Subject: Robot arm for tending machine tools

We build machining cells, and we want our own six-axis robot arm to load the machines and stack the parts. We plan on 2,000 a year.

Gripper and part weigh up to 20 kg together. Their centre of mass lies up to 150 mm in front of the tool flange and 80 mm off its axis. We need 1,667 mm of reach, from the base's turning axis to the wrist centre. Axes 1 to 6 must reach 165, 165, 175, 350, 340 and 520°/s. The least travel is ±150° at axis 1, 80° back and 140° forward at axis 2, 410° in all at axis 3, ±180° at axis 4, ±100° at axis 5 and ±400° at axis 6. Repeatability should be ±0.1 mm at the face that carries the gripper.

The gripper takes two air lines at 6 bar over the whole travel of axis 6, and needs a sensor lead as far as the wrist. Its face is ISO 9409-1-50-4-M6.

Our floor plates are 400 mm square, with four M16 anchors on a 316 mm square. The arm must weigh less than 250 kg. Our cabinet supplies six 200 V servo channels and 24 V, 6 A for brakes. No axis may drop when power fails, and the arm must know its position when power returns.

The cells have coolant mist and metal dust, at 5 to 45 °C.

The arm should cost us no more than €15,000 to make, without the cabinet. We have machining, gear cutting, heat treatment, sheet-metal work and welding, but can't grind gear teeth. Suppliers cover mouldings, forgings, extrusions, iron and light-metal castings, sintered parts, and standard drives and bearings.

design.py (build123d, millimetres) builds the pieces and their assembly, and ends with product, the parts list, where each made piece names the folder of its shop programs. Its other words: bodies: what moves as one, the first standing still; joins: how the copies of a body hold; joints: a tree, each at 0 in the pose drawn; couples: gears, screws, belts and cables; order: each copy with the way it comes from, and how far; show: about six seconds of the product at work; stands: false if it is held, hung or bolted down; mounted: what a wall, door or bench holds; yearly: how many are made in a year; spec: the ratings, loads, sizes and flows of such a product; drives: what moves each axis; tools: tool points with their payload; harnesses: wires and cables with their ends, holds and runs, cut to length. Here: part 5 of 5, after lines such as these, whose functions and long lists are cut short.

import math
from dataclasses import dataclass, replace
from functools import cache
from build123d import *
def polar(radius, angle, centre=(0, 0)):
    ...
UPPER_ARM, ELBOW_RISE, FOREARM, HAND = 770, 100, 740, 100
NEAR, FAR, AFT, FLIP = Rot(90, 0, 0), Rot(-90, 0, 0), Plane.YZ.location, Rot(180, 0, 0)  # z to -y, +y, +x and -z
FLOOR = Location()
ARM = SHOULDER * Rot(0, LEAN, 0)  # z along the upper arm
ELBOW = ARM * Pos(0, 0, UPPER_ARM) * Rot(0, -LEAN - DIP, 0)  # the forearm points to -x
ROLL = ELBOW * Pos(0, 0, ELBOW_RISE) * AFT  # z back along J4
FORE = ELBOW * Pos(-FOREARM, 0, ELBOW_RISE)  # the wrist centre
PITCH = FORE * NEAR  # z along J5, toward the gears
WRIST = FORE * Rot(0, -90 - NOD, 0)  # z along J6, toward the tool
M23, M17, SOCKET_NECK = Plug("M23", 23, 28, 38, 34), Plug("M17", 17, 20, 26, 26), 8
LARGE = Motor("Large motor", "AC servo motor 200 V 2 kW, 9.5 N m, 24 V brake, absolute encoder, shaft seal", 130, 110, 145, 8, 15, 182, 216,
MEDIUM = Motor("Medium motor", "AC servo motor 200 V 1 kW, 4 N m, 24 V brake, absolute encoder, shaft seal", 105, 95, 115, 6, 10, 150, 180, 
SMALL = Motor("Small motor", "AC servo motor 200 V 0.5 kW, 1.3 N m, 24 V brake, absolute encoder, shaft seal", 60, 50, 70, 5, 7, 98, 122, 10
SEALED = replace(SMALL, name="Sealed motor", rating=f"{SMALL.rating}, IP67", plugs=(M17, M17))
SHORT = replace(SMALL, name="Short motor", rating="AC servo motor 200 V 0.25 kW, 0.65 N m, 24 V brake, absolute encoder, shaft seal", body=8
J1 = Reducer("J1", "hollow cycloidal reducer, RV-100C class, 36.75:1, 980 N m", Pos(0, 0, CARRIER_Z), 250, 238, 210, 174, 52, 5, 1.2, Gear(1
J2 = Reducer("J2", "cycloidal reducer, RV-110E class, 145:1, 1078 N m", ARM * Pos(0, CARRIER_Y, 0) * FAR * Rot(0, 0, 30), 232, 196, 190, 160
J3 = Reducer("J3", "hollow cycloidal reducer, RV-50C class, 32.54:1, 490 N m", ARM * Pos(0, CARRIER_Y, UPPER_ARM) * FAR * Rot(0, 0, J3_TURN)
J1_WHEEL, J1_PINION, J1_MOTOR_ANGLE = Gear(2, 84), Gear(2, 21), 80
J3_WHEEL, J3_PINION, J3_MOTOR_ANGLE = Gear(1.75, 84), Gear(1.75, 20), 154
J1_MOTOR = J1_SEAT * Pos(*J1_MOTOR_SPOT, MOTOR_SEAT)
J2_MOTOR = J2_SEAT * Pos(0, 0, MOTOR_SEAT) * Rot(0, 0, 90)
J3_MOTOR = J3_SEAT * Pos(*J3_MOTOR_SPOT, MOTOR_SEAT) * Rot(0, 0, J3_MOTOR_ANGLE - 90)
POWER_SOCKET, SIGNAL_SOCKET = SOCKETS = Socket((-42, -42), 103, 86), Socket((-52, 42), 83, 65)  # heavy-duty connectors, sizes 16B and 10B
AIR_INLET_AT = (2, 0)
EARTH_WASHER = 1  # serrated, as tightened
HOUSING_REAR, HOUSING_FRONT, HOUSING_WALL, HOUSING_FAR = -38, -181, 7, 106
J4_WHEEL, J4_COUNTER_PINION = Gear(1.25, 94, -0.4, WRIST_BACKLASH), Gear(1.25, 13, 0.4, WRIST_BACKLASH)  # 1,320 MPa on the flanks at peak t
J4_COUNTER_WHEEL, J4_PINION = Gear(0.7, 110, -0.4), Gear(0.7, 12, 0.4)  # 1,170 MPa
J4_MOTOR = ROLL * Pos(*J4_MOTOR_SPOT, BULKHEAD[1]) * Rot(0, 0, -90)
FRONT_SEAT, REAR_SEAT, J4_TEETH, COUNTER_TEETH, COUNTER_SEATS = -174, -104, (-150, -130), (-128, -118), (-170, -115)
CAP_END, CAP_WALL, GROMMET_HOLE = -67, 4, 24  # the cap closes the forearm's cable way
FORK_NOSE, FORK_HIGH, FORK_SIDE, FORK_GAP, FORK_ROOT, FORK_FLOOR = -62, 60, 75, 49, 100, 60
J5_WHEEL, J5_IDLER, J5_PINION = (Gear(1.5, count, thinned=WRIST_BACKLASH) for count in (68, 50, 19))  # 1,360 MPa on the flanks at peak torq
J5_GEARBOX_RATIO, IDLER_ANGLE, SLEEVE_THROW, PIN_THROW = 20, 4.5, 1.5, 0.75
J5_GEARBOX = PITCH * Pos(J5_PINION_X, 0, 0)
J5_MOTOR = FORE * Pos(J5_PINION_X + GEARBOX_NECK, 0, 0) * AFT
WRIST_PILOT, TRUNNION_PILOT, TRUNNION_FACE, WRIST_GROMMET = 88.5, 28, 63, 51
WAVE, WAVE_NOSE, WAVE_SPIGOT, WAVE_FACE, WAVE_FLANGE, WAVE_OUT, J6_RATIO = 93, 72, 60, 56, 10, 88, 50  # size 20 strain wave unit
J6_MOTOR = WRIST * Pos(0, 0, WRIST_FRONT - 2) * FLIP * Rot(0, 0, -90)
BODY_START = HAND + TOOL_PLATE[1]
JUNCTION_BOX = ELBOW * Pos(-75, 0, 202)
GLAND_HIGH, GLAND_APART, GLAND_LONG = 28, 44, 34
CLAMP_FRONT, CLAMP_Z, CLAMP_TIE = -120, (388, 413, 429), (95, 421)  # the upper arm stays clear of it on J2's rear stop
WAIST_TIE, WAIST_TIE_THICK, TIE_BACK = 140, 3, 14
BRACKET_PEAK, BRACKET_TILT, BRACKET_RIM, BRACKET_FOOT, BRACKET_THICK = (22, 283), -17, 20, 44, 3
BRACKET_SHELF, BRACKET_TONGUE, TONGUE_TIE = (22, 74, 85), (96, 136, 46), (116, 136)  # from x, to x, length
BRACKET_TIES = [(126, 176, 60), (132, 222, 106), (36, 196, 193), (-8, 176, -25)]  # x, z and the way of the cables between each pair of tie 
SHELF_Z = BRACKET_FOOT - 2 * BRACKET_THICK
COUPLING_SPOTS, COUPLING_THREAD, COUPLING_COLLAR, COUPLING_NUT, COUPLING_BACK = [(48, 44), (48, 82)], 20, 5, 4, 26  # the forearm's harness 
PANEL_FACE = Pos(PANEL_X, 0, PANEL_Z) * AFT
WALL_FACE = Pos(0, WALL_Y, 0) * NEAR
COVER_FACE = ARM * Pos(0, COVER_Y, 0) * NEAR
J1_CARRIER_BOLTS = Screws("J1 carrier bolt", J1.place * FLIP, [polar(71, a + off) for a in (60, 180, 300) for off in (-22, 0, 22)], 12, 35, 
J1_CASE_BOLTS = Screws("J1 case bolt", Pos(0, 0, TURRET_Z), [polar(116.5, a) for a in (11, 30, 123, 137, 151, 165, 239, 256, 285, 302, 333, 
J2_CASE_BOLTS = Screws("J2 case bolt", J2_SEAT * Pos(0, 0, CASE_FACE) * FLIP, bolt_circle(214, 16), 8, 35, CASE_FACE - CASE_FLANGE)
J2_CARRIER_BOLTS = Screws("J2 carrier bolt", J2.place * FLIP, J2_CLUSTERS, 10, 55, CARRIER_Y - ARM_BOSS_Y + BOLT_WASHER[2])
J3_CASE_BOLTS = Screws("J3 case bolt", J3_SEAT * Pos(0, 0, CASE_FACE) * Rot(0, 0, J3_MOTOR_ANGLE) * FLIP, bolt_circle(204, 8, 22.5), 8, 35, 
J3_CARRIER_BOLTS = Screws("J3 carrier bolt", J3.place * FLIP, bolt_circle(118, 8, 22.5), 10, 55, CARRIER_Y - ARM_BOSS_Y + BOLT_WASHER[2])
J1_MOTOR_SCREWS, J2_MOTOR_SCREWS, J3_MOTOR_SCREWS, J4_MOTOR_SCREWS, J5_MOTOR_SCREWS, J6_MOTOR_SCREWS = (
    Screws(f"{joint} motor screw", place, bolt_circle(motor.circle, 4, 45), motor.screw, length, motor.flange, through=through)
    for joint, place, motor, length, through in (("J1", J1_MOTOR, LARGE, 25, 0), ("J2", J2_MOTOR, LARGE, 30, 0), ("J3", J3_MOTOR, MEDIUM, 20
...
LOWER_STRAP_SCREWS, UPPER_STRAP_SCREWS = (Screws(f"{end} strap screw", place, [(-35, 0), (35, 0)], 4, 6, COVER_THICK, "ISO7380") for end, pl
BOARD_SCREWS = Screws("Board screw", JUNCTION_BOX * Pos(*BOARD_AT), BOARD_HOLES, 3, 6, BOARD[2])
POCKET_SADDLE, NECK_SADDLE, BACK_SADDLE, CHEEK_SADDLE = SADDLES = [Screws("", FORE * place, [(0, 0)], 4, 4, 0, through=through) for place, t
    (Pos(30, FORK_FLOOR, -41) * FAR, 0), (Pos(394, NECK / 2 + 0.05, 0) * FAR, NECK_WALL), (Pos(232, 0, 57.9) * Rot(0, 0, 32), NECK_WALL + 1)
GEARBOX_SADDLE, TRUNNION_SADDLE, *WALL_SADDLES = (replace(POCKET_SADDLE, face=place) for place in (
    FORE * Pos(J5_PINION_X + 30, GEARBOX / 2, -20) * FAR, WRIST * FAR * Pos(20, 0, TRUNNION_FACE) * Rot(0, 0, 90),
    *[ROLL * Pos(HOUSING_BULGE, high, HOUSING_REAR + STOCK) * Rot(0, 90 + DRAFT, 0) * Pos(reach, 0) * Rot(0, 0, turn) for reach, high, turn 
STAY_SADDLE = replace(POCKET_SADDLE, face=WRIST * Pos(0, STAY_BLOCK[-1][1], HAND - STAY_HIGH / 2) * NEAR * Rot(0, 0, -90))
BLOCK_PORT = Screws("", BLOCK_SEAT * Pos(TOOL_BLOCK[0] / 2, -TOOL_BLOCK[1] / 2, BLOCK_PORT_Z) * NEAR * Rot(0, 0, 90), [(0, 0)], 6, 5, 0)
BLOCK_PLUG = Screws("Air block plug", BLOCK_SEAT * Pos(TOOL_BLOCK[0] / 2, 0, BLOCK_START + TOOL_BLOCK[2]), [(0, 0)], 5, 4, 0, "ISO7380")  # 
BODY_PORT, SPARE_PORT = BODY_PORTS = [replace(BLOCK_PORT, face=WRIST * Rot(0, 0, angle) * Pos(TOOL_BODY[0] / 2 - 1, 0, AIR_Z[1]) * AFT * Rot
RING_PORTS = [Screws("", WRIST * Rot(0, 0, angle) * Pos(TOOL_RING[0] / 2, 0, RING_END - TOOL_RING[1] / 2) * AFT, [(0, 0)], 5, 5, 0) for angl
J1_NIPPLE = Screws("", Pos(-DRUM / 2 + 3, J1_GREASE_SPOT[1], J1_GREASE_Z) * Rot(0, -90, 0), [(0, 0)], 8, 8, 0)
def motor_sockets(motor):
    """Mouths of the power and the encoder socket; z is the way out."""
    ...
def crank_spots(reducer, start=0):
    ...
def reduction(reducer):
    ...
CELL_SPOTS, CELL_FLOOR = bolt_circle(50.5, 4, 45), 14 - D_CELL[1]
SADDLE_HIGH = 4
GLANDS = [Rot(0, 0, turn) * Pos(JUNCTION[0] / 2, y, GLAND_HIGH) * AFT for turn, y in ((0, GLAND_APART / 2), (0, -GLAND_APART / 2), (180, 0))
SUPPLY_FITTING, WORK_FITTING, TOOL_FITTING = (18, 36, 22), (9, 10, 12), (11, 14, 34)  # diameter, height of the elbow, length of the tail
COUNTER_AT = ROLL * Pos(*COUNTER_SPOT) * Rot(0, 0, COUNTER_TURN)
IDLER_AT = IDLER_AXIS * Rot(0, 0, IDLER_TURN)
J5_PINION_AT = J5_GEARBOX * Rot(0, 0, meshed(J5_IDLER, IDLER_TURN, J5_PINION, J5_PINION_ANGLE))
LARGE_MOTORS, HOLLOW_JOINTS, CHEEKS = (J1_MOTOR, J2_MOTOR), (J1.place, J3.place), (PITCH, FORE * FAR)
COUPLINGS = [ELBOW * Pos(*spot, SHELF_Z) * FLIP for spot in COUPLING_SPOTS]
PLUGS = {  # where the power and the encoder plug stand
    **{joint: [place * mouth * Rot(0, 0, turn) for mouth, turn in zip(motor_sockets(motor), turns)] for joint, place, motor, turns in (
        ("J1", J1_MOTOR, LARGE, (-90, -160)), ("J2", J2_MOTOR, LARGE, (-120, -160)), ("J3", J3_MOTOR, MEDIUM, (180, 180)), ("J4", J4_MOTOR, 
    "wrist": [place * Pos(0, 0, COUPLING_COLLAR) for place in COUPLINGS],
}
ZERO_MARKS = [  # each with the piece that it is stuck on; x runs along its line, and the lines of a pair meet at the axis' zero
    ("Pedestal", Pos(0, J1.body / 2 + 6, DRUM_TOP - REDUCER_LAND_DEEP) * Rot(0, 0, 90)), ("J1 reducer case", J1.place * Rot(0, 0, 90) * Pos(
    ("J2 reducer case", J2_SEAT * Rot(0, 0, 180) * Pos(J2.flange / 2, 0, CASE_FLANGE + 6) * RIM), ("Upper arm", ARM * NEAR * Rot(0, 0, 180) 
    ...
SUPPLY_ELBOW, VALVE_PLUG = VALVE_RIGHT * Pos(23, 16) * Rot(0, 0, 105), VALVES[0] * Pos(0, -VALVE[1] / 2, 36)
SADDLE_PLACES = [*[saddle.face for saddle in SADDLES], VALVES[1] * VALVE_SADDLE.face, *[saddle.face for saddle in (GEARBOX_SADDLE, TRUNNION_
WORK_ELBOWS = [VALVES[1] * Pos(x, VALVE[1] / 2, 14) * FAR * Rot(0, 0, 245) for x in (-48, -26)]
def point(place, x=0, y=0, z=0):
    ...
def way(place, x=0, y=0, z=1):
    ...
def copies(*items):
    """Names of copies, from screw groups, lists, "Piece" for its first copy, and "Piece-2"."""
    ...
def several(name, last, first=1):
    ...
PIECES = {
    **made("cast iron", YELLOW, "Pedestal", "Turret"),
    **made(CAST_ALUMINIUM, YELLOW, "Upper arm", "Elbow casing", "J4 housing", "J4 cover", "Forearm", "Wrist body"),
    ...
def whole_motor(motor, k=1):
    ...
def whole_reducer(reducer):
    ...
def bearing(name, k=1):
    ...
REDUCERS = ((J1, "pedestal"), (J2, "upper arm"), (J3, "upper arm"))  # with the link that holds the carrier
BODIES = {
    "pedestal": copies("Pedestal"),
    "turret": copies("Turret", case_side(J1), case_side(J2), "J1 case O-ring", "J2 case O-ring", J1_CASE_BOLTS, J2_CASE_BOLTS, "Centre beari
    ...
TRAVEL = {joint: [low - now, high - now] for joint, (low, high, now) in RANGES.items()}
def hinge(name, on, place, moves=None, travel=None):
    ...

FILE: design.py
JOINTS = [
    hinge("J1", "pedestal", J1.place, "turret"),
    hinge("J2", "turret", ARM * NEAR, "upper arm"),
    hinge("J3", "upper arm", ELBOW * FAR, "elbow"),
    hinge("J4", "elbow", ROLL * Pos(0, 0, FRONT_SEAT), "forearm"),
    hinge("J5", "forearm", FORE * FAR, "wrist"),
    hinge("J6", "wrist", WRIST * Pos(0, 0, WAVE_OUT), "flange"),
    hinge("adapter body", "flange", WRIST * Pos(0, 0, BODY_START), travel=[-end for end in TRAVEL["J6"][::-1]]),
    hinge("J1 input", "turret", J1.place), hinge("J1 rotor", "turret", J1_MOTOR), hinge("J2 rotor", "turret", J2_MOTOR),
    hinge("J3 input", "elbow", J3.place), hinge("J3 rotor", "elbow", J3_MOTOR),
    hinge("J4 countershaft", "elbow", COUNTER_AT * Pos(0, 0, COUNTER_SEATS[1])), hinge("J4 rotor", "elbow", J4_MOTOR),
    hinge("J5 idler", "forearm", IDLER_AT * FLIP), hinge("J5 pinion", "forearm", J5_GEARBOX * FLIP), hinge("J5 rotor", "forearm", J5_MOTOR), hinge("J6 rotor", "wrist", J6_MOTOR * FLIP),
    *[hinge(f"{r.joint} crank {k + 1}", link, r.place * Pos(*spot)) for r, link in REDUCERS for k, spot in enumerate(crank_spots(r))],
    *[hinge(f"{r.joint} {disc} disc", f"{r.joint} crank 1", r.place * Pos(*crank_spots(r)[0]) * Pos(side * r.throw, 0), None, [-r.pins * end for end in TRAVEL[r.joint][::-1]]) for r, _ in REDUCERS for disc, side in (("first", 1), ("second", -1))],
]


def couple(follows, drive, ratio, follower, driver, unit=False):
    return {"follows": follows, "drive": drive, "ratio": ratio, "between": copies(follower, driver), **({"unit": True} if unit else {})}


COUPLES = [
    *[couple(f"J2 crank {k + 1}", "J2", J2.pins, f"J2 crank-{k + 1}", "J2 reducer carrier", True) for k in range(J2.cranks)],
    *[couple(f"{r.joint} crank {k + 1}", f"{r.joint} input", -r.pins / reduction(r), f"{r.joint} crank-{k + 1}", f"{r.joint} reducer input", True) for r in (J1, J3) for k in range(r.cranks)],
    *[couple(f"{r.joint} {disc} disc", f"{r.joint} crank 1", -1, f"{r.joint} {disc} disc", f"{r.joint} crank", True) for r, _ in REDUCERS for disc in ("first", "second")],
    *[couple(f"{r.joint} input", r.joint, -reduction(r), f"{r.joint} reducer input", f"{r.joint} reducer carrier", True) for r in (J1, J3)],
    couple("J1 rotor", "J1 input", -J1_WHEEL.teeth / J1_PINION.teeth, "J1 pinion", "J1 centre gear"),
    couple("J2 rotor", "J2 crank 1", -reduction(J2) / J2.pins, "J2 input gear", "J2 crank"),
    couple("J3 rotor", "J3 input", -J3_WHEEL.teeth / J3_PINION.teeth, "J3 pinion", "J3 centre gear"),
    couple("J4 countershaft", "J4", -J4_WHEEL.teeth / J4_COUNTER_PINION.teeth, "J4 countershaft", "J4 wheel"),
    couple("J4 rotor", "J4 countershaft", -J4_COUNTER_WHEEL.teeth / J4_PINION.teeth, "J4 pinion", "J4 counter wheel"),
    couple("J5 idler", "J5", -J5_WHEEL.teeth / J5_IDLER.teeth, "J5 idler", "J5 wheel"),
    couple("J5 pinion", "J5 idler", -J5_IDLER.teeth / J5_PINION.teeth, "J5 pinion", "J5 idler"),
    couple("J5 rotor", "J5 pinion", J5_GEARBOX_RATIO, "J5 gearbox input", "J5 gearbox output", True),
    couple("J6 rotor", "J6", -J6_RATIO, "Wave generator", "Flexspline", True),
    couple("adapter body", "J6", -1, "Stay block", "Stay sleeve"),  # the stay keeps the body still on the turning spindle
]

PRESSED = [
    ("Centre bearing inner", "J1 reducer input"), ("Centre bearing inner-2", "J3 reducer input"), ("Centre bearing outer", "Turret"), ("Centre bearing outer-2", "Elbow casing"),
    ("Pipe seal", "Turret"), ("Pipe seal-2", "Elbow casing"), ("Spindle seal", "J4 cover"), ("Front bearing outer", "J4 cover"), ("Rear bearing outer", "J4 housing"),
    ("Counter bearing outer", "J4 cover"), ("Counter bearing outer-2", "J4 housing"), ("J4 counter wheel", "J4 countershaft"), ("Pinion bearing inner", "J5 pinion"), ("Pinion bearing outer", "Forearm"),
    ("Idler bearing outer", "J5 idler"), ("Idler bearing inner", "Idler sleeve"), ("Tool dowel", "Tool flange"), ("Wrist grommet", "Trunnion"),
    ("J4 wheel", "J4 spindle"), ("Nose bearing inner", "J4 pinion"), ("Nose bearing outer", "J4 cover"), ("Spindle cap", "J4 housing"), ("Spindle grommet", "Spindle cap"),
    *[(pin, "J4 housing") for pin in ("Cover dowel", "Cover diamond pin", "Housing dowel", "Housing diamond pin")],
    ("Upper adapter bearing inner", "Adapter spindle"), ("Lower adapter bearing outer", "Adapter body"),
    *[(f"{piece}-{k}", seat_in) for k in (1, 2) for piece, seat_in in (("Counter bearing inner", "J4 countershaft"), ("End cap", "J4 cover"),
                                                                       ("Wheel dowel", "Wrist body"), ("Wheel dowel", "J5 wheel"), ("Wrist bearing outer", "Forearm"), ("Wrist seal", "Forearm"))],
    # The nuts are clinched: the sheet flows into an undercut of their shank
    *[(nut, f"Cable strap-{k // 2 + 1}") for k, nut in enumerate(several("Strap nut", 4))],
]
STUCK = [("Rating plate", "Pedestal"), *[(f"Zero mark-{k}", piece) for k, (piece, _) in enumerate(ZERO_MARKS, 1)]]


def put(items, place=None, travel=60):
    """A step of the assembly: the copies come in along the z of place, from -z if travel is negative."""
    return {"put": copies(items), **({} if place is None else {"from": way(place, z=travel), "travel": abs(travel)})}


def put_along(items, place, *moves):
    """A step with several straight moves, from the copies' place outward."""
    return {"put": copies(items), "path": [[round(b - a, 3) for a, b in zip(point(place), point(place, *move))] for move in moves]}


def screw_in(*groups):
    return [put(group, group.face, group.length + 25) for group in groups]


def aside(name, place, travel, *steps):
    """A group that is built on the bench and then put in."""
    return [{"group": name, "steps": list(steps)}, put(f"@{name}", place, travel)]


def motor_steps(joint, motor, k, screws, *on_shaft, ring=None):
    return [*aside(f"{joint} motor", screws.face, 150, put(whole_motor(motor, k)), put(ring or f"{motor.name} O-ring-{k}", screws.face, -60), *[put(item, screws.face, -70) for item in on_shaft]), put(screws, screws.face, motor.length + 30)]


def hollow_reducer_steps(reducer, k, port):
    return [put(whole_reducer(reducer)), put([f"Pipe O-ring-{k}", f"Port O-ring-{port}"], reducer.place, -20), put(f"Cable pipe-{k}", reducer.place, -140), put(f"{reducer.joint} case O-ring", reducer.place, 80),
            put(f"{reducer.joint} centre gear", reducer.place), put(bearing("Centre", k), reducer.place)]


PLUG_COPIES = dict(zip(PLUGS, zip(copies(several("Large power plug", 2), "Power plug", "Small power plug", "Wrist power plug"), several("Encoder plug", 5))))
ORDER = [
    put("Pedestal"),
    *aside("J1 reducer", FLOOR, 60, *hollow_reducer_steps(J1, 1, 1)), *screw_in(J1_CARRIER_BOLTS),
    put("Waist tie bracket", BASE_TIE_SCREWS.face, 100), *screw_in(BASE_TIE_SCREWS),
    put("Stop block", FLOOR, 140), put("Zero plate", FLOOR), put("Grease nipple", J1_NIPPLE.face), put("Earth lock washer", EARTH_SCREW.face), *screw_in(STOP_SCREWS, ZERO_SCREWS, EARTH_SCREW),
    *aside("turret", FLOOR, 120, put("Turret"), put("Pipe seal", FLOOR, -80), put("Stop dog", DOG_SCREW.face), *screw_in(DOG_SCREW, J1_OUTLET)), *screw_in(J1_CASE_BOLTS),
    put("Waist tie bracket-2", J1_TIE_SCREWS.face, 100), *screw_in(J1_TIE_SCREWS),
    *aside("J2 reducer", J2.place, -100, put(whole_reducer(J2)), put("J2 case O-ring", J2.place), put([several("Port O-ring", 3, 2), "J2 carrier O-ring"], J2.place, -20)), *screw_in(J2_CASE_BOLTS),
    put("Stop dog-2", NEAR), *screw_in(J2_DOG_SCREW),
    *motor_steps("J1", LARGE, 1, J1_MOTOR_SCREWS, "J1 pinion", "Pinion washer", J1_PINION_SCREW),
    *motor_steps("J2", LARGE, 2, J2_MOTOR_SCREWS, "J2 input gear", J2_PINION_SCREW),
    put("Cable guard", WALL_FACE, 100), *screw_in(GUARD_SCREW),
    put(several("Arc spacer", 2), NEAR), put("Shoulder arc", NEAR), *screw_in(SHOULDER_ARC_SCREWS),
    put("Upper arm", NEAR, 100), put(several("Carrier washer", 12), NEAR, 20), *screw_in(J2_CARRIER_BOLTS, HEEL_PLUGS, HEAD_PLUG),
    *aside("elbow", FAR, 100, *hollow_reducer_steps(J3, 2, 4),
           *aside("casing", FAR, 100, put("Elbow casing"), put("Pipe seal-2", NEAR, 80), *screw_in(J3_OUTLET)), *screw_in(J3_CASE_BOLTS),
           put("Tie bracket", ROLL), put("Elbow arc", NEAR, 80), *screw_in(J4_TIE_SCREWS, ELBOW_ARC_SCREWS),
           *motor_steps("J3", MEDIUM, 1, J3_MOTOR_SCREWS, "J3 pinion", "Pinion washer-2", J3_PINION_SCREW)),
    put(several("Carrier washer", 20, 13), NEAR, 20), *screw_in(J3_CARRIER_BOLTS),
    *aside("forearm", ROLL, -160,
           put("Forearm"), *[put(f"Tie saddle-{k}", saddle.face, 30) for k, saddle in enumerate(SADDLES, 1)], put("J4 spindle", ROLL), put(SPINDLE_BOLTS, ROLL, 130),
           *aside("J5 drive", FORE * AFT, -400, put(["J5 gearbox case", "J5 gearbox output", "J5 gearbox input"]), *motor_steps("J5", SMALL, 1, J5_MOTOR_SCREWS, ring="Small motor O-ring-2"))[:1],
           put_along("@J5 drive", FORE, (0, 6.5, 0), (-400, 0, 0)), *screw_in(GEARBOX_SCREWS), put("Tie saddle-6", GEARBOX_SADDLE.face),

           put("Shield gasket", SHIELD_SCREWS.face, 180), put("Fork shield", SHIELD_SCREWS.face, 180), *screw_in(SHIELD_SCREWS),
           *aside("J5 pinion", PITCH, 110, put("J5 pinion"), put(bearing("Pinion"), PITCH, -90), put("J5 pinion key", J5_PINION_AT * AFT, 20)), put(J5_PINION_SCREW, PITCH, -90),
           *[step for k, cheek in enumerate(CHEEKS, 1) for step in (put(f"Wrist seal-{k}", cheek), put(bearing("Wrist", k), cheek))],
           *aside("wrist", FORE * AFT, -170,
                  put("J6 motor plate"), *aside("J6 motor", J6_MOTOR, 60, put(whole_motor(SHORT)), put("Small motor O-ring-3", WRIST)), put(J6_MOTOR_SCREWS, J6_MOTOR, 130),
                  put("Wave generator", WRIST), *screw_in(J6_HUB_SCREW), put(["Circular spline", "Flexspline"], WRIST), put("Wrist body", WRIST, -140), *screw_in(WAVE_SCREWS),
                  put("Tool flange", WRIST), *screw_in(FLANGE_SCREWS), put("Tool dowel", WRIST)),
           put("J5 wheel", PITCH), put(several("Wheel dowel", 2), PITCH), *aside("trunnion", PITCH, -60, put("Trunnion"), put("Preload shim", PITCH, 30)), *screw_in(J5_WHEEL_SCREWS, TRUNNION_SCREWS),
           put("Tie saddle-7", FAR), put("Wrist grommet", FAR),
           *aside("idler", PITCH, 60, put("J5 idler"), put(bearing("Idler"), PITCH, -30), put("Idler sleeve", PITCH), put("Idler pin", PITCH), put("Idler ring", PITCH, -30)), *screw_in(IDLER_SCREW),
           put("Cover gasket", PITCH), put("Side cover", PITCH), *screw_in(NEAR_COVER_SCREWS, NEAR_COVER_PLUGS),
           *aside("J4 cover", ROLL, 120, put("J4 cover"), *screw_in(J4_PLUGS), put(bearing("Front"), ROLL, -50), put("Spindle seal", ROLL, -30), put(bearing("Counter"), ROLL), put(bearing("Nose"), ROLL)),
           put_along("Spindle key", ROLL, (5, 0, 0), (0, 0, 80)), put("J4 wheel", ROLL, 90), put("Spindle spacer", ROLL), put("Spindle shim", ROLL),
           *aside("countershaft", ROLL, 90, put("J4 countershaft"), put("Countershaft key", COUNTER_AT * AFT, 20), put("J4 counter wheel", ROLL), put(bearing("Counter", 2), ROLL)),
           put("J4 pinion", ROLL), put(several("End cap", 2), ROLL, -20),
           *aside("J4 housing", ROLL, 120, put("J4 housing"), put(["Cover dowel", "Cover diamond pin"], ROLL, -30), put(["Housing dowel", "Housing diamond pin"], ROLL, 30),
                  *[put(f"Tie saddle-{k}", saddle.face, 30) for k, saddle in enumerate(WALL_SADDLES, 8)]), *screw_in(FRONT_SCREWS),
           put(bearing("Rear"), ROLL, 90), put("Spindle nut", ROLL, 90), put("Spindle cap", ROLL, 90),
           *motor_steps("J4", SEALED, 1, J4_MOTOR_SCREWS, ring="Small motor O-ring")), *screw_in(HOUSING_BOLTS),
    *aside("cable bracket", FAR, 120, put("Cable bracket"), put(["Power coupling", "Encoder coupling"], COUPLINGS[0], 40), put(several("Coupling nut", 2), COUPLINGS[0], -30)), *screw_in(BRACKET_SCREWS),
    put("Spindle grommet", ROLL, 20), put("Cover gasket-2", FAR), put("Side cover-2", FAR), *screw_in(FAR_COVER_SCREWS, FAR_COVER_PLUGS),
    put("Junction box", JUNCTION_BOX), put(several("Seal washer", 4), JUNCTION_BOX, 120), put(JUNCTION_SCREWS, JUNCTION_BOX, 120),
    *[step for k, at in enumerate(GLANDS, 1) for step in (put(f"Cable gland-{k}", JUNCTION_BOX * at, 20), put_along(f"Gland nut-{k + 1}", JUNCTION_BOX * at, (0, 0, -12), (0, 100, 0)))],
    put("IO board", JUNCTION_BOX, 120), put(BOARD_SCREWS, JUNCTION_BOX, 120),
    *[put_along(plug, J4_MOTOR, (10, 0, 0), (0, 0, 140)) if lead == "J4" else put(plug, place, 15) for lead, places in PLUGS.items() for plug, place in zip(PLUG_COPIES[lead], places)],
    # The straps lie open in the arm's channel when the harness is laid; the cover closes them, and they are drawn up to it last.
    put("Arm earth lock washer", ARM_EARTH.face, 80), put(ARM_EARTH, ARM_EARTH.face, 80),
    *[step for k, at in enumerate(COVER_ENDS, 1) for step in aside(f"strap {k}", at, 60, put(f"Cable strap-{k}"), put(several("Strap nut", 2 * k, 2 * k - 1), at, -50))],
    put("Harness cover", COVER_FACE, 80), *screw_in(LOWER_STRAP_SCREWS, UPPER_STRAP_SCREWS, COVER_SCREWS),
    put("Harness clamp", WALL_FACE), *screw_in(CLAMP_SCREWS),
    *aside("panel", PANEL_FACE, 130, put("Connector panel"), put("Panel earth lock washer", PANEL_EARTH.face, 20), *screw_in(PANEL_EARTH), put(["Power socket", "Signal socket"], PANEL_FACE), put("Battery box", PANEL_FACE),
           put("Air inlet", PANEL_FACE), put("Gland nut", PANEL_FACE, -30), *screw_in(SOCKET_SCREWS, BATTERY_SCREWS)), *screw_in(PANEL_SCREWS),
    put(several("D cell", 4), PANEL_FACE, 80), put("Battery cap", PANEL_FACE), *screw_in(CAP_SCREW),
    put("Valve plate", COVER_FACE), *screw_in(VALVE_PLATE_SCREWS),
    put(["Valve block", "Valve solenoid"], COVER_FACE), put(["Valve block-2", "Flow control", "Regulator", "Silencer", "Supply elbow", several("Work elbow", 2)], COVER_FACE), *screw_in(VALVE_SCREWS), put("Tie saddle-5", COVER_FACE), put("Valve plug", ARM, -20),
    put("Lid gasket", JUNCTION_BOX), put("Junction lid", JUNCTION_BOX), *screw_in(LID_SCREWS),
    put("Stay sleeve", WRIST), *screw_in(STAY_BOLT),
    *aside("tool adapter", WRIST, 60, put("Adapter spindle"), put(bearing("Upper adapter"), WRIST), put(several("Rotary O-ring", 3), WRIST),
           *aside("adapter body", WRIST, 60, put("Adapter body"), put(bearing("Lower adapter"), WRIST, 20)), put("Adapter plate", WRIST, -30), *screw_in(PLATE_SCREWS),
           put("Stay block", WRIST, -30), *screw_in(STAY_SCREWS), put("Tie saddle-10", STAY_SADDLE.face, 20),
           *aside("air block", BLOCK_SCREWS.face, 40, put("Air block"), *screw_in(BLOCK_PLUG), put("Air O-ring", BLOCK_SCREWS.face, -10), put("Tool elbow", BLOCK_PORT.face, 20)), *screw_in(BLOCK_SCREWS),
           put("Tool elbow-2", BODY_PORT.face, 20), put("Spare fitting", SPARE_PORT.face, 20)),
    *screw_in(TOOL_SCREWS), put(several("Air O-ring", 3, 2), WRIST, 10), put("Adapter ring", WRIST), *screw_in(RING_SCREWS),
    *[put(f"Zero mark-{k}", place, 15) for k, (_, place) in enumerate(ZERO_MARKS, 1)], put("Rating plate", NEAR),
]


# ======== Wiring
# The controller stands in a cabinet of its own and feeds the two sockets of the connector panel:
#   200 V three-phase, one channel of its six-axis servo amplifier for each motor: power socket, the motor's power lead, cores U, V, W and PE.
#     J1 and J2 take 12 A (31 A peak), J3 5.2 A (15), J4 and J5 2.6 A (8), J6 1.6 A (5).
#     The weakest contact on the way bears 40 A for J1 and J2, 16 for J3, 14 for J4, 8 for J5 and 5 for J6.
#   24 V, 6 A, from its brake supply, through a 2 A fuse for each brake: power socket, cores BK+ and BK- of the same six leads. The six take 4.2 A.
#   5 V, 1.8 A, from its servo card: signal socket, two wires to each absolute encoder. Its serial pair is screened all the way, and the screen has a pin in every plug.
#   24 V, 0.7 A, from its robot I/O: signal socket, I/O cable, IO board; from there the valve cable, and through a 0.5 A fuse the tool's sensors.
#   6 V from the four D cells, through the fuse in their box and a pair of wires to each encoder, keeps all six counting, with the cabinet off or unplugged.
#   Earth: from the power socket's frame to a splice, and from there to each motor, the panel and the upper arm, whose bare machined seats pass it on to its pipe, cover, straps and valves;
#     the cabinet's earth lead under the pedestal's M8 screw. The breakers are in the cabinet.
#   Air, 6 bar: inlet, blue hose, manifold; one valve feeds the two black hoses to the tool adapter's body, whose grooves pass the air on to the ports of its ring; the other is a spare with plugged ports.
# The cabinet's two-channel stop chain, and the tool's breakage switch (HBK), cut servo power and let the brakes close.
# Three harnesses plug together, at the elbow and under the forearm's cable cover. Where they twist, in J1, J3 and J4, they are loose fine-stranded wires
# and thin pairs in a sleeve. The ties are closed at mid travel; the free lengths between them then twist by 420, 300 and 375 degrees a metre at most.
# Each hose runs in one length from fitting to fitting.
AXES = {"J1": (2.5, 12), "J2": (2.5, 12), "J3": (0.75, 5.2), "J4": (0.5, 2.6), "J5": (0.5, 2.6), "J6": (0.34, 1.6)}  # mm2 and amps
BRAKE, SIGNAL, BACKUP = (0.34, 0.7), (0.25, 0.2), (0.25, 0.01)
POWER_CORES = (("U", "red"), ("V", "white"), ("W", "black"), ("PE", "green-yellow"), ("BK+", "brown"), ("BK-", "blue"))
ENCODER_CORES = (("5V", "red"), ("0V", "black"), ("BAT+", "orange"), ("BAT-", "grey"))
SERIAL_CORES = (("SD+", "white"), ("SD-", "green"), ("screen", "grey"))
IO_CORES = (("+24V", "brown"), ("0V", "blue"), ("RI1", "white"), ("RI2", "green"), ("RI3", "yellow"), ("RO1", "grey"), ("RO2", "pink"), ("HBK", "red"))
VALVE_CORES, TOOL_CORES = (*IO_CORES[5:7], IO_CORES[1]), (("+24F", "brown"), *IO_CORES[1:5], IO_CORES[7])
VALVE_PINS = (1, 2, 13)  # the manifold's D-sub 25, wired as SMC's: the coils of stations 1 and 2, and their common


def end(on, by, place, **more):
    """A cable's end; z of the place is the way out."""
    return {"on": on, "by": by, "at": point(place), "out": way(place), "row": way(place, 1, 0, 0), **more}


def tail(place, size):
    return place * Pos(size[2], 0, size[1]) * AFT


def plug_end(on, size, pins, lead, k, **more):
    """The end in a lead's round power plug (k = 0) or encoder plug (1)."""
    return end(on, f"{size.kind} {pins}", PLUGS[lead][k] * Pos(size.tail, 0, size.high) * AFT, drawn=PLUG_COPIES[lead][k], keyed="axis label", **more)


def ring_end(screws):
    return {**end(f"{screws.name}-1", f"ring M{screws.d}", screws.face * Pos(0, 0, EARTH_WASHER) * Rot(0, -90, 0)), "row": way(screws.face)}


def free_end(by, place, spot, heading, body):
    return {"by": by, "body": body, "at": point(place, *spot), "out" if by == "open" else "along": way(place, *heading)}


def hold(place, spot, along, **how):
    return {**how, "at": point(place, *spot), "along": way(place, *along)}


def saddle_tie(k, lift):
    return hold(SADDLE_PLACES[k - 1], (0, 0, SADDLE_HIGH + lift), (-1, 0, 0), tie=f"Tie saddle-{k}")


def bracket_tie(k, off):
    x, z, turn = BRACKET_TIES[k]
    return hold(ELBOW * Pos(x, HOUSING_FAR + off, z) * Rot(0, -turn, 0), (0, 0, 0), (1, 0, 0), tie="Cable bracket-1")


def led(place, *spots):
    return [point(place, *spot) for spot in spots]


def covered(cover, *via):
    return {"via": list(via), "cover": cover}


def cable(kind, start, finish, cores, prefix="", first=1, last=1, amps=(0.2,) * 8, last_pins=(), **more):
    """first and last are the pins of its first core at the two ends; last_pins lists the far pins, where they don't follow each other."""
    far = last_pins or range(last, last + len(cores))
    return {"kind": kind, "from": start, "to": finish, "cores": [[prefix + net, str(first + k), str(far[k]), colour, load] for k, ((net, colour), load) in enumerate(zip(cores, amps))], **more}


def hose(colour, d, start, finish):
    return {"kind": f"{colour} PU hose", "d": d, "from": start, "to": finish}


def pins(name, first, count):
    return [f"{name}.{first + k}" for k in range(count)]


def wires(cores, starts, finishes, sizes, prefix=""):
    """Single wires; all but the earth take the prefix to their net."""
    return [[prefix * (net != "PE") + net, start, finish, f"{mm2} mm2 flex PTFE 600 V {colour}", amps] for (net, colour), start, finish, (mm2, amps) in zip(cores, starts, finishes, sizes)]


def motor_wires(joint, starts, finishes):
    """An axis' ten single wires: phases, earth, brake, encoder supply and backup."""
    sizes = [AXES[joint]] * 3 + [(AXES[joint][0], 0), BRAKE, BRAKE, SIGNAL, SIGNAL, BACKUP, BACKUP]
    return wires(POWER_CORES + ENCODER_CORES, starts, finishes, sizes, f"{joint} ")


def lead_pins(lead, joint):
    """The pins of those wires in a pair of plugs, and the first pin of the serial pair; J6 follows J5 in the wrist's plugs."""
    second = lead == "wrist" and joint == "J6"
    return pins(f"{lead}_power", 1 + 6 * second, 6) + pins(f"{lead}_encoder", 1 + 7 * second, 4), 5 + 7 * second


def serial_pair(joint, start, first, finish, last):
    return cable("3x0.14 screened robot cable, PTFE: twisted pair and drain wire", start, finish, SERIAL_CORES, f"{joint} ", first, last, (0.02, 0.02, 0), d=2.6)


def extension(joint, start, finish):
    """An axis' wires, and its serial pair, from one pair of plugs to the next."""
    (starts, first), (finishes, last) = lead_pins(start, joint), lead_pins(finish, joint)
    return motor_wires(joint, starts, finishes), serial_pair(joint, f"{start}_encoder", first, f"{finish}_encoder", last)


# ---- Main harness: from the panel to J1 to J4, the elbow's couplings, the junction box, the valves and the tool
LINES, J5_PLUGS, J6_PLUGS = ("power", "encoder"), ("Mini-Fit 2x3", "Nano-Fit 2x4"), ("Micro-Fit 2x3", "Nano-Fit 2x4")
MAIN_LEADS = {joint: joint if joint in PLUGS else "wrist" for joint in AXES}
ENDS = {
    # The crimp contacts go into the panel's sockets, and into the board's plugs, after threading.
    **{name: end("Connector panel-1", f"heavy-duty {count}", PANEL_OUT * Pos(*SOCKETS[k].at) * Pos(x, 0, -8) * FLIP, drawn=("Power socket-1", "Signal socket-1")[k], amps=amps, keyed="unlike inserts", fitted_in_place=True)
       for name, k, x, count, amps in (("heavy", 0, 15, 7, 40), ("medium", 0, -7, 8, 16), ("power", 0, -22, 17, 10), ("signal", 1, 0, 42, 10))},
    "battery": end("Battery box-1", "JST XH 12", BATTERY_SCREWS.face * Pos(0, 0, CELL_FLOOR - 4) * FLIP),
    "earths": free_end("splice", PANEL_FACE, (-10, -56, -58), (0, -0.3, -1), "pedestal"),
    "earth": ring_end(PANEL_EARTH), "arm_earth": ring_end(ARM_EARTH),
    "air": end("Air inlet-1", "fitting", PANEL_OUT * Pos(*AIR_INLET_AT, -20) * FLIP),
    **{f"{joint}_{line}": plug_end(f"{motor.name} {part}-{copy}", motor.plugs[k], count, joint, k)
       for joint, motor, copy, poles in (("J1", LARGE, 1, 7), ("J2", LARGE, 2, 7), ("J3", MEDIUM, 1, 6), ("J4", SEALED, 1, 7)) for k, (line, part, count) in enumerate(zip(LINES, ("frame", "encoder"), (poles, 17)))},
    **{f"wrist_{line}": plug_end(f"{line.title()} coupling-1", size, count, "wrist", k) for k, (line, size, count) in enumerate(zip(LINES, (M23, M17), (12, 17)))},
    "box_strip": free_end("strip", ELBOW, (100, 62, 80), (-0.35, 0, 0.94), "elbow"),
    "valve_strip": free_end("strip", ARM, (6, -176, 178), (0.2, -0.45, -0.87), "upper arm"),
    **{name: {"board": "IO board-1", "ref": ref, "fitted_in_place": True} for name, ref in (("io", "J1"), ("valve_out", "J2"), ("tool_out", "J3"))},
    "valves": end("Valve block-1", "D-sub 25", VALVE_PLUG * Pos(0, -30, 0) * NEAR, drawn="Valve plug-1", after="Valve plug-1"),
    "supply": end("Supply elbow-1", "fitting", tail(SUPPLY_ELBOW, SUPPLY_FITTING), after="Valve plug-1"),
    **{f"work_{k}": end(f"Work elbow-{k}", "fitting", tail(place, WORK_FITTING), after="Valve plug-1") for k, place in enumerate(WORK_ELBOWS, 1)},
    "tool": free_end("strip", WRIST, (-48, -94, 267.5), (0.16, 0, -1), "adapter body"),
    **{f"air_{k}": end(f"Tool elbow-{k}", "fitting", tail(port.face, TOOL_FITTING), after="Adapter ring-1") for k, port in enumerate((BLOCK_PORT, BODY_PORT), 1)},
    # With no gripper fitted the sensor leads hang free.
    **{f"lead_{k}": free_end("open", FORE, spot, heading, "adapter body") for k, (spot, heading) in enumerate((((-213, -90, -312), (-1, 0, 0.2)), ((-264, -96, -244), (-0.2, 0, 1)), ((-232, -102, -214), (-0.4, 0, 1))), 1)},
}
HOLDS = {
    "panel": hold(FLOOR, (58, -6, 42), (-1, 0, -0.3)),
    "base": hold(BASE_TIE_SCREWS.face, (5, 0, WAIST_TIE - TIE_BACK), (0, 0, -1), tie="Waist tie bracket-1"),
    "waist": hold(J1_TIE_SCREWS.face, (5, 0, WAIST_TIE - TIE_BACK), (0, 0, 1), tie="Waist tie bracket-2"),
    "guard": hold(FLOOR, (90, -42, 490), (0.2, -0.4, -0.9)),
    "clamp": hold(FLOOR, (CLAMP_TIE[0], CLAMP_FRONT + 18.5, CLAMP_TIE[1] - 15.5), (0, -0.64, -0.77), tie="Harness clamp-1", after="Harness clamp-1"),
    "heel": hold(COVER_ENDS[0], (0, 0, -20), (0, -1, -0.2), tie="Cable strap-1"),
    "head": hold(COVER_ENDS[1], (0, 0, -21), (0, 1, 0.15), tie="Cable strap-2"),
    "manifold": {**saddle_tie(5, 4.2), "after": "Tie saddle-5"},
    "elbow": hold(ELBOW, (*TONGUE_TIE, SHELF_Z - 17), (0, -1, 0), tie="Cable bracket-1"),
    "J3": hold(ELBOW, (72, 92, -52), (-0.8, 0.3, -0.5)),
    "rise": bracket_tie(0, -15), "bracket": bracket_tie(1, -15), "hoses": bracket_tie(2, -5), "side": bracket_tie(3, BRACKET_THICK + 3.8),
    **{f"gland_{k}": hold(JUNCTION_BOX * at, (0, 0, GLAND_LONG / 2), (0, 0, -1), by=f"Cable gland-{k}") for k, at in enumerate(GLANDS, 1)},
    **{f"cuff_{k}": hold(JUNCTION_BOX * at, (0, 0, GLAND_LONG + 5), (0, 0, -1)) for k, at in enumerate(GLANDS[:2], 1)},
    **{name: saddle_tie(k, 6.5) for name, k in (("flank", 8), ("wall", 9), ("neck", 2), ("back", 3), ("cheek", 4))},
    "stay": {**saddle_tie(10, 6.5), "after": "Adapter ring-1"},
    "tail": hold(WRIST, (-43, -94, 236), (-0.16, 0, 1)),
}
RUNS = [
    *[[name, length, "panel"] for name, length in (("medium", 185), ("power", 190), ("battery", 190), ("earths", 85))],
    covered("sleeve", "signal", 225, "panel"), ["heavy", 100, "earths"], ["earth", 130, "earths"],
    # The supply hose is tied to neither waist bracket: it spreads J1's turn over its whole length, and passes the pipe beside the wires.
    covered("sleeve", "air", 770, *led(FLOOR, (100, 10, 106), (56, 46, 70), (0, 62, 70), (-14, 40, 140), (6, 15, 230), (12, 10, 370), (20, 8, 450), (40, 4, 516), (72, -18, 526)), "guard"),
    covered("sleeve", "panel", 105, *led(FLOOR, (12, -2, 48)), "base", 404, *led(FLOOR, (0, 0, 230), (0, 0, 370)), "waist"),
    covered("sleeve", "waist", 300, *led(FLOOR, (35, 10, 530), (92, 22, 470), (122, 70, 432)), "J1_power"),
    covered("sleeve", "waist", 180, *led(FLOOR, (25, 12, 535), (82, 30, 540)), "J1_encoder"),
    covered("sleeve", "waist", 280, *led(FLOOR, (-28, 14, 530), (-62, 36, 480), (-78, 56, 425), (-110, 84, 412)), "J2_power"),
    covered("sleeve", "waist", 310, *led(FLOOR, (-26, 18, 540), (-66, 70, 510), (-76, 150, 456)), "J2_encoder"),
    covered("sleeve", "waist", 165, *led(FLOOR, (14, -6, 526), (52, -16, 534)), "guard"), covered("sleeve 42", "guard", 108, "clamp"),
    covered("dark grey sleeve 35", "clamp", 676, *led(FLOOR, (99, -134, 367), (90, -156, 322), (58, -174, 293), (18, -184, 292), (-27, -192, 316), (-64, -200, 370), (-84, -210, 441), (-91, -212, 527), (-89, -210, 610)), "heel"),
    covered("sleeve", "heel", 412, *led(ARM, (0, -140, 300), (0, -140, 500)), "head"),
    covered("sleeve", "heel", 17, "valve_strip"), ["heel", 115, "arm_earth"],
    ["valve_strip", 255, *led(ARM, (24, -205, 150), (36, -232, 200), (12, -222, 280)), "valves"],
    ["head", 276, *led(ARM, (-20, -196, 634), (-64, -222, 620), (-86, -244, 555)), "manifold", 218, *led(ARM, (-20, -250, 445), (30, -262, 436), (84, -258, 464)), "supply"],
    # The work hoses dive under the strap and turn in the channel, to rise with the harness.
    *[["head", length, *led(ARM, (4, -157, 568), (4, -134, 560), (-6, -120, 585), (-16, -140, 620), (-26, -184, 630), *spots), f"work_{k}"] for k, length, *spots in (
        (1, 400, (-70, -208, 622), (-112, -225, 580), (-95, -240, 522)), (2, 362, (-54, -214, 618), (-78, -234, 572), (-50, -240, 522)))],
    covered("dark grey sleeve 32", "head", 765, *led(ARM, (26, -222, 676), (36, -236, 722), (18, -222, 762), *[(0, y, UPPER_ARM) for y in (-175, -130, -30, 120)]), *led(ELBOW, (18, 176, 3), (58, 194, 10), (100, 178, 18)), "elbow"),
    covered("sleeve", "elbow", 120, *led(ELBOW, (108, 92, 0)), "J3"), covered("sleeve", "J3", 110, "J3_power"), covered("sleeve", "J3", 130, "J3_encoder"),
    *[covered("sleeve", "elbow", length, *led(ELBOW, *spots), name) for name, length, *spots in (
        ("J4_power", 215, (112, 90, 34), (88, 84, 80), (40, 94, 94)), ("J4_encoder", 175, (113, 88, 32), (96, 76, 86)),
        ("wrist_power", 120, (114, 84, 12)), ("wrist_encoder", 85, (108, 96, 14)), ("box_strip", 118, (113, 80, 32)))],
    covered("sleeve 28", "box_strip", 125, *led(ELBOW, (88, 76, 122), (100, 88, 153)), "rise", 48, "bracket"),
    covered("sleeve 11", "bracket", 176, *led(ELBOW, (108, 76, 260), (66, 46, 264), (34, 26, 240)), "cuff_1"), ["cuff_1", 22, "gland_1", 122, *led(JUNCTION_BOX, (-4, 24, 50)), "io"],
    covered("sleeve 11", "bracket", 192, *led(ELBOW, (112, 54, 242), (66, -2, 232)), "cuff_2"), ["cuff_2", 22, "gland_2", 112, *led(JUNCTION_BOX, (0, -24, 42)), "valve_out"],
    ["rise", 128, *led(ELBOW, (126, 96, 204), (104, 99, 210)), "hoses", 166, *led(ELBOW, (12, 99, 178), (6, 103, 148), (0, 118, 124), (-24, 128, 107)), "flank"],
    ["tool_out", 112, *led(JUNCTION_BOX, (2, -18, 46), (-22, -4, 38)), "gland_3", 380, *led(ELBOW, (-205, 20, 215), (-215, 85, 195), (-130, 114, 196), (-55, 115, 194)), "side", 150, *led(ELBOW, (20, 122, 146), (-8, 132, 110)), "flank"],
    # The tool lines stay outside the sealed forearm; their slack winds round its neck as J4 turns.
    covered("grey spiral", "flank", 88, "wall", 450, *led(FORE, (545, 175, 30), (520, 235, 35), (460, 230, 35), (445, 150, 20), (440, 85, 5)), "neck", 200, *led(FORE, (335, 50, 36), (285, 28, 62)), "back",
            100, "cheek", 305, *led(FORE, (90, -106, 74), (25, -112, 58), (-35, -102, 22)), "stay", 153, *led(WRIST, (-20, -95, 160)), "tail"),
    ["tail", 32, "tool"],
    ["tail", 305, *led(WRIST, (-40, -86, 290), (-12, -80, 316), (22, -75, 292), (36, -66, 220)), "air_1"],
    ["tail", 270, *led(WRIST, (-40, -100, 282), (-16, -102, 303), (5, -100, 265), (6, -96, 200), (4, -90, 170)), "air_2"],
    *[covered("sleeve", "tool", length, *led(FORE, *spots), f"lead_{k}") for k, (length, *spots) in enumerate(((262, (-280, -90, -190), (-298, -90, -268)), (116, (-260, -96, -190)), (74, (-241, -98, -178))), 1)],
]
CABLES = [
    *[serial_pair(joint, "signal", 3 + 5 * k, f"{lead}_encoder", lead_pins(lead, joint)[1]) for k, (joint, lead) in enumerate(MAIN_LEADS.items())],
    cable("8x0.25 robot cable", "box_strip", "io", IO_CORES), cable("6x0.25 robot cable", "tool_out", "tool", TOOL_CORES, d=7),
    cable("3x0.25 robot cable", "valve_out", "box_strip", VALVE_CORES, last=9, d=6.3), cable("3x0.25 robot cable", "valve_strip", "valves", VALVE_CORES, last_pins=VALVE_PINS, d=6.3),
    hose("blue", 8, "air", "supply"), *[hose("black", 4, f"work_{k}", f"air_{k}") for k in (1, 2)],
]


def panel_pins(k):
    """Where the wires of the k-th axis start: J1's and J2's phases in the 40 A modules, J3's and J4's in that of 16 A, the wrist's in that of 10 A; the brakes fill the last two."""
    phases = pins(("heavy", "medium", "power")[k // 2], 1 + 3 * (k % 2), 3)
    brake = pins("power", 5 + 2 * k, 2) if k else pins("medium", 7, 2)
    return [*phases, "earths.1", *brake, *pins("signal", 1 + 5 * k, 2), *pins("battery", 1 + 2 * k, 2)]


WIRES = [
    *[["PE", start, "earths.1", "2.5 mm2 flex PTFE 600 V green-yellow"] for start in ("heavy.7", "earth.1", "arm_earth.1")],
    *[wire for k, (joint, lead) in enumerate(MAIN_LEADS.items()) for wire in motor_wires(joint, panel_pins(k), lead_pins(lead, joint)[0])],
    *wires(IO_CORES, pins("signal", 31, 8), pins("box_strip", 1, 8), [SIGNAL] * 8), *wires(VALVE_CORES, pins("box_strip", 9, 3), pins("valve_strip", 1, 3), [SIGNAL] * 3),
    *[[net, f"tool.{k + 1}", f"lead_{k // 2 + 1}.{k % 2 + 1}", f"0.25 mm2 {colour}", 0.2] for k, (net, colour) in enumerate(TOOL_CORES)],
]
MAIN_HARNESS = {"name": "Main", "after": "@strap 2", "ends": ENDS, "holds": HOLDS, "runs": RUNS, "wires": WIRES, "cables": CABLES}

# ---- Forearm harness: from the elbow's couplings through the spindle to the window under the cable cover
J6_JOINS = [FORE * Pos(92, FORK_FLOOR + 4, z) * AFT * Rot(0, 0, 90) for z in (-36, -22)]
FOREARM_LINES = [extension(joint, "wrist", joint) for joint in ("J5", "J6")]

FOREARM_HARNESS = {
    "name": "Forearm", "after": "Coupling nut-2",
    "ends": {
        **{f"wrist_{line}": end("Cable bracket-1", by, place * Pos(0, 0, -COUPLING_BACK) * FLIP, drawn=f"{line.title()} coupling-1") for line, by, place in zip(LINES, ("M23 12", "M17 17"), COUPLINGS)},
        **{f"J5_{line}": end("Small motor frame-1", by, J5_MOTOR * mouth, keyed="axis label") for line, by, mouth in zip(LINES, J5_PLUGS, motor_sockets(SMALL))},
        **{f"J6_{line}": end("Forearm-1", by, place, mates=f"Wrist.J6_{line}", keyed="axis label") for line, by, place in zip(LINES, J6_PLUGS, J6_JOINS)},
    },
    "holds": {
        "roll": hold(J4_TIE_SCREWS.face, (12, 0, 56), (0, 0, -1), tie="Tie bracket-1"),
        "spindle": hold(ROLL, (0, 0, CAP_END - CAP_WALL / 2), (0, 0, -1), by="Spindle grommet-1", after="Spindle grommet-1"),
        "gearbox": saddle_tie(6, 4.5),
    },
    "runs": [
        covered("sleeve", "wrist_power", 115, *led(ELBOW, (56, 38, 94), (66, 12, 114)), "roll"), covered("sleeve", "wrist_encoder", 150, *led(ELBOW, (58, 66, 94), (72, 16, 114)), "roll"),
        covered("sleeve", "roll", 102, "spindle", 535, *led(FORE, (540, 0, 0), (400, 10, -6), (320, 32, -20), (240, 38, -20)), "gearbox"),
        ["gearbox", 110, *led(FORE, (150, 48, -16), (168, 64, -8), (194, 58, -6)), "J5_encoder"],
        ["gearbox", 120, *led(FORE, (146, 46, -8), (166, 62, 8), (194, 58, 6)), "J5_power"],
        *[["gearbox", 80, f"J6_{line}"] for line in LINES],
    ],
    "wires": [wire for singles, _ in FOREARM_LINES for wire in singles], "cables": [pair for _, pair in FOREARM_LINES],
}

# ---- Wrist harness: it is plugged into J6's motor through the hub once the wrist stands in the fork, and the trunnion goes on over it.
# Tied to the trunnion, it crosses J5 as a clock spring of a turn and a half, which bends it and doesn't twist it
CLOCK_SPRING = [(x, 68, z) for k in range(11) for x, z in [polar(25 + 2.1 * k, 160 + 45 * k)]]
WRIST_WIRES, WRIST_PAIR = extension("J6", "motor", "J6")
WRIST_HARNESS = {
    "name": "Wrist", "after": "Wheel dowel-2",
    "ends": {
        **{f"motor_{line}": end("Short motor frame-1", by, J6_MOTOR * mouth) for line, by, mouth in zip(LINES, J6_PLUGS, motor_sockets(SHORT))},
        **{f"J6_{line}": end("Forearm-1", by, place * FLIP) for line, by, place in zip(LINES, J6_PLUGS, J6_JOINS)},
    },
    "holds": {"pitch": hold(FORE, (0, WRIST_GROMMET, 0), (0, 1, 0), by="Wrist grommet-1", after="Wrist grommet-1"),
              "trunnion": {**saddle_tie(7, 3), "after": "Tie saddle-7"}, "pocket": {**saddle_tie(1, 3), "after": "Tie saddle-7"}},
    "runs": [
        ["motor_power", 14.5, "pitch"], ["motor_encoder", 12.2, "pitch"],
        covered("sleeve", "pitch", 50, *led(FORE, (4, 60, -3), (12, 67, 5), (7, 69.5, 18)), "trunnion", 350, *led(FORE, *CLOCK_SPRING), "pocket"),
        ["pocket", 58, "J6_power"], ["pocket", 64, "J6_encoder"],
    ],
    "wires": WRIST_WIRES, "cables": [WRIST_PAIR],
}


def drive(joint, motor, k, rated, peak, speed):
    return {"joint": joint, "by": [f"{motor.name} stator-{k}", f"{motor.name} rotor-{k}"], "rated": rated, "peak": peak, "speed": speed, "brake": True}


product = {
    "name": "M-16iB/20 six-axis industrial robot",
    "yearly": 2000,
    "pieces": PIECES,
    "bodies": BODIES,
    # Screws have threadlocker, and the grease plugs, J4's cover and cap, J5's gearbox pad and J6's reducer face have liquid sealant; neither is listed
    "joins": [[*copies(pair), "press"] for pair in PRESSED] + [[*copies(pair), "glue"] for pair in STUCK],
    "joints": JOINTS,
    "couples": COUPLES,
    # Each torque is the lower of the reducer's rating and motor x ratio x efficiency; the ratios are 147, 145, 136.7, 66.3, 71.6 and 50.
    # The amplifier limits J4 and J5 to twice their rated torque, for their teeth and bearings.
    "drives": [drive("J1", LARGE, 1, 980, 2450, 165), drive("J2", LARGE, 2, 1078, 2695, 165), drive("J3", MEDIUM, 1, 430, 1225, 175),
               drive("J4", SEALED, 1, 80, 160, 350), drive("J5", SMALL, 1, 70, 140, 340), drive("J6", SHORT, 1, 24, 56, 520)],
    "tools": [{"on": "Tool flange-1", "at": point(WRIST, z=HAND), "payload_kg": 20}],
    "harnesses": [MAIN_HARNESS, FOREARM_HARNESS, WRIST_HARNESS],
    "order": ORDER,
    "show": [{"move": {"J1": -55, "J2": 65, "J3": 48, "J4": 0, "J5": -2, "J6": 90}, "seconds": 1.2},
             {"move": {"J2": 30, "J3": 85, "J5": -70}, "seconds": 0.9},
             {"move": {"J1": 120, "J4": 110, "J5": 75, "J6": -200}, "seconds": 1.6},
             {"move": {"J2": 70, "J3": 70, "J4": 0, "J5": -20, "J6": 0}, "seconds": 1.1},
             {"move": {"J1": 0, "J2": 0, "J3": 0, "J4": 0, "J5": 0, "J6": 0}, "seconds": 1.4}],
    "stands": False,
    "mounted": ["Pedestal-1"],
    "spec": {
        "grams": 226000,  # 220 kg of robot, and an estimated 6 kg of valves, junction box and tool adapter
        "volts": 200,  # the motors' supply; the cabinet also gives 24 V to brakes, board and valves, and 5 V to the encoders
        "mates": [["Tool flange-1", "PCD 50"]],
        "loads": [{"on": "Tool flange-1", "newtons": 196, "way": [0, 0, -1], "at": point(WRIST, z=HAND)}],
        "flows": [{"of": "air", "bar": 6, "in": point(inlet.face, z=-6), "out": point(outlet.face, z=-1), "bore": 2.5} for inlet, outlet in zip((BLOCK_PORT, BODY_PORT), RING_PORTS)],
    },
}
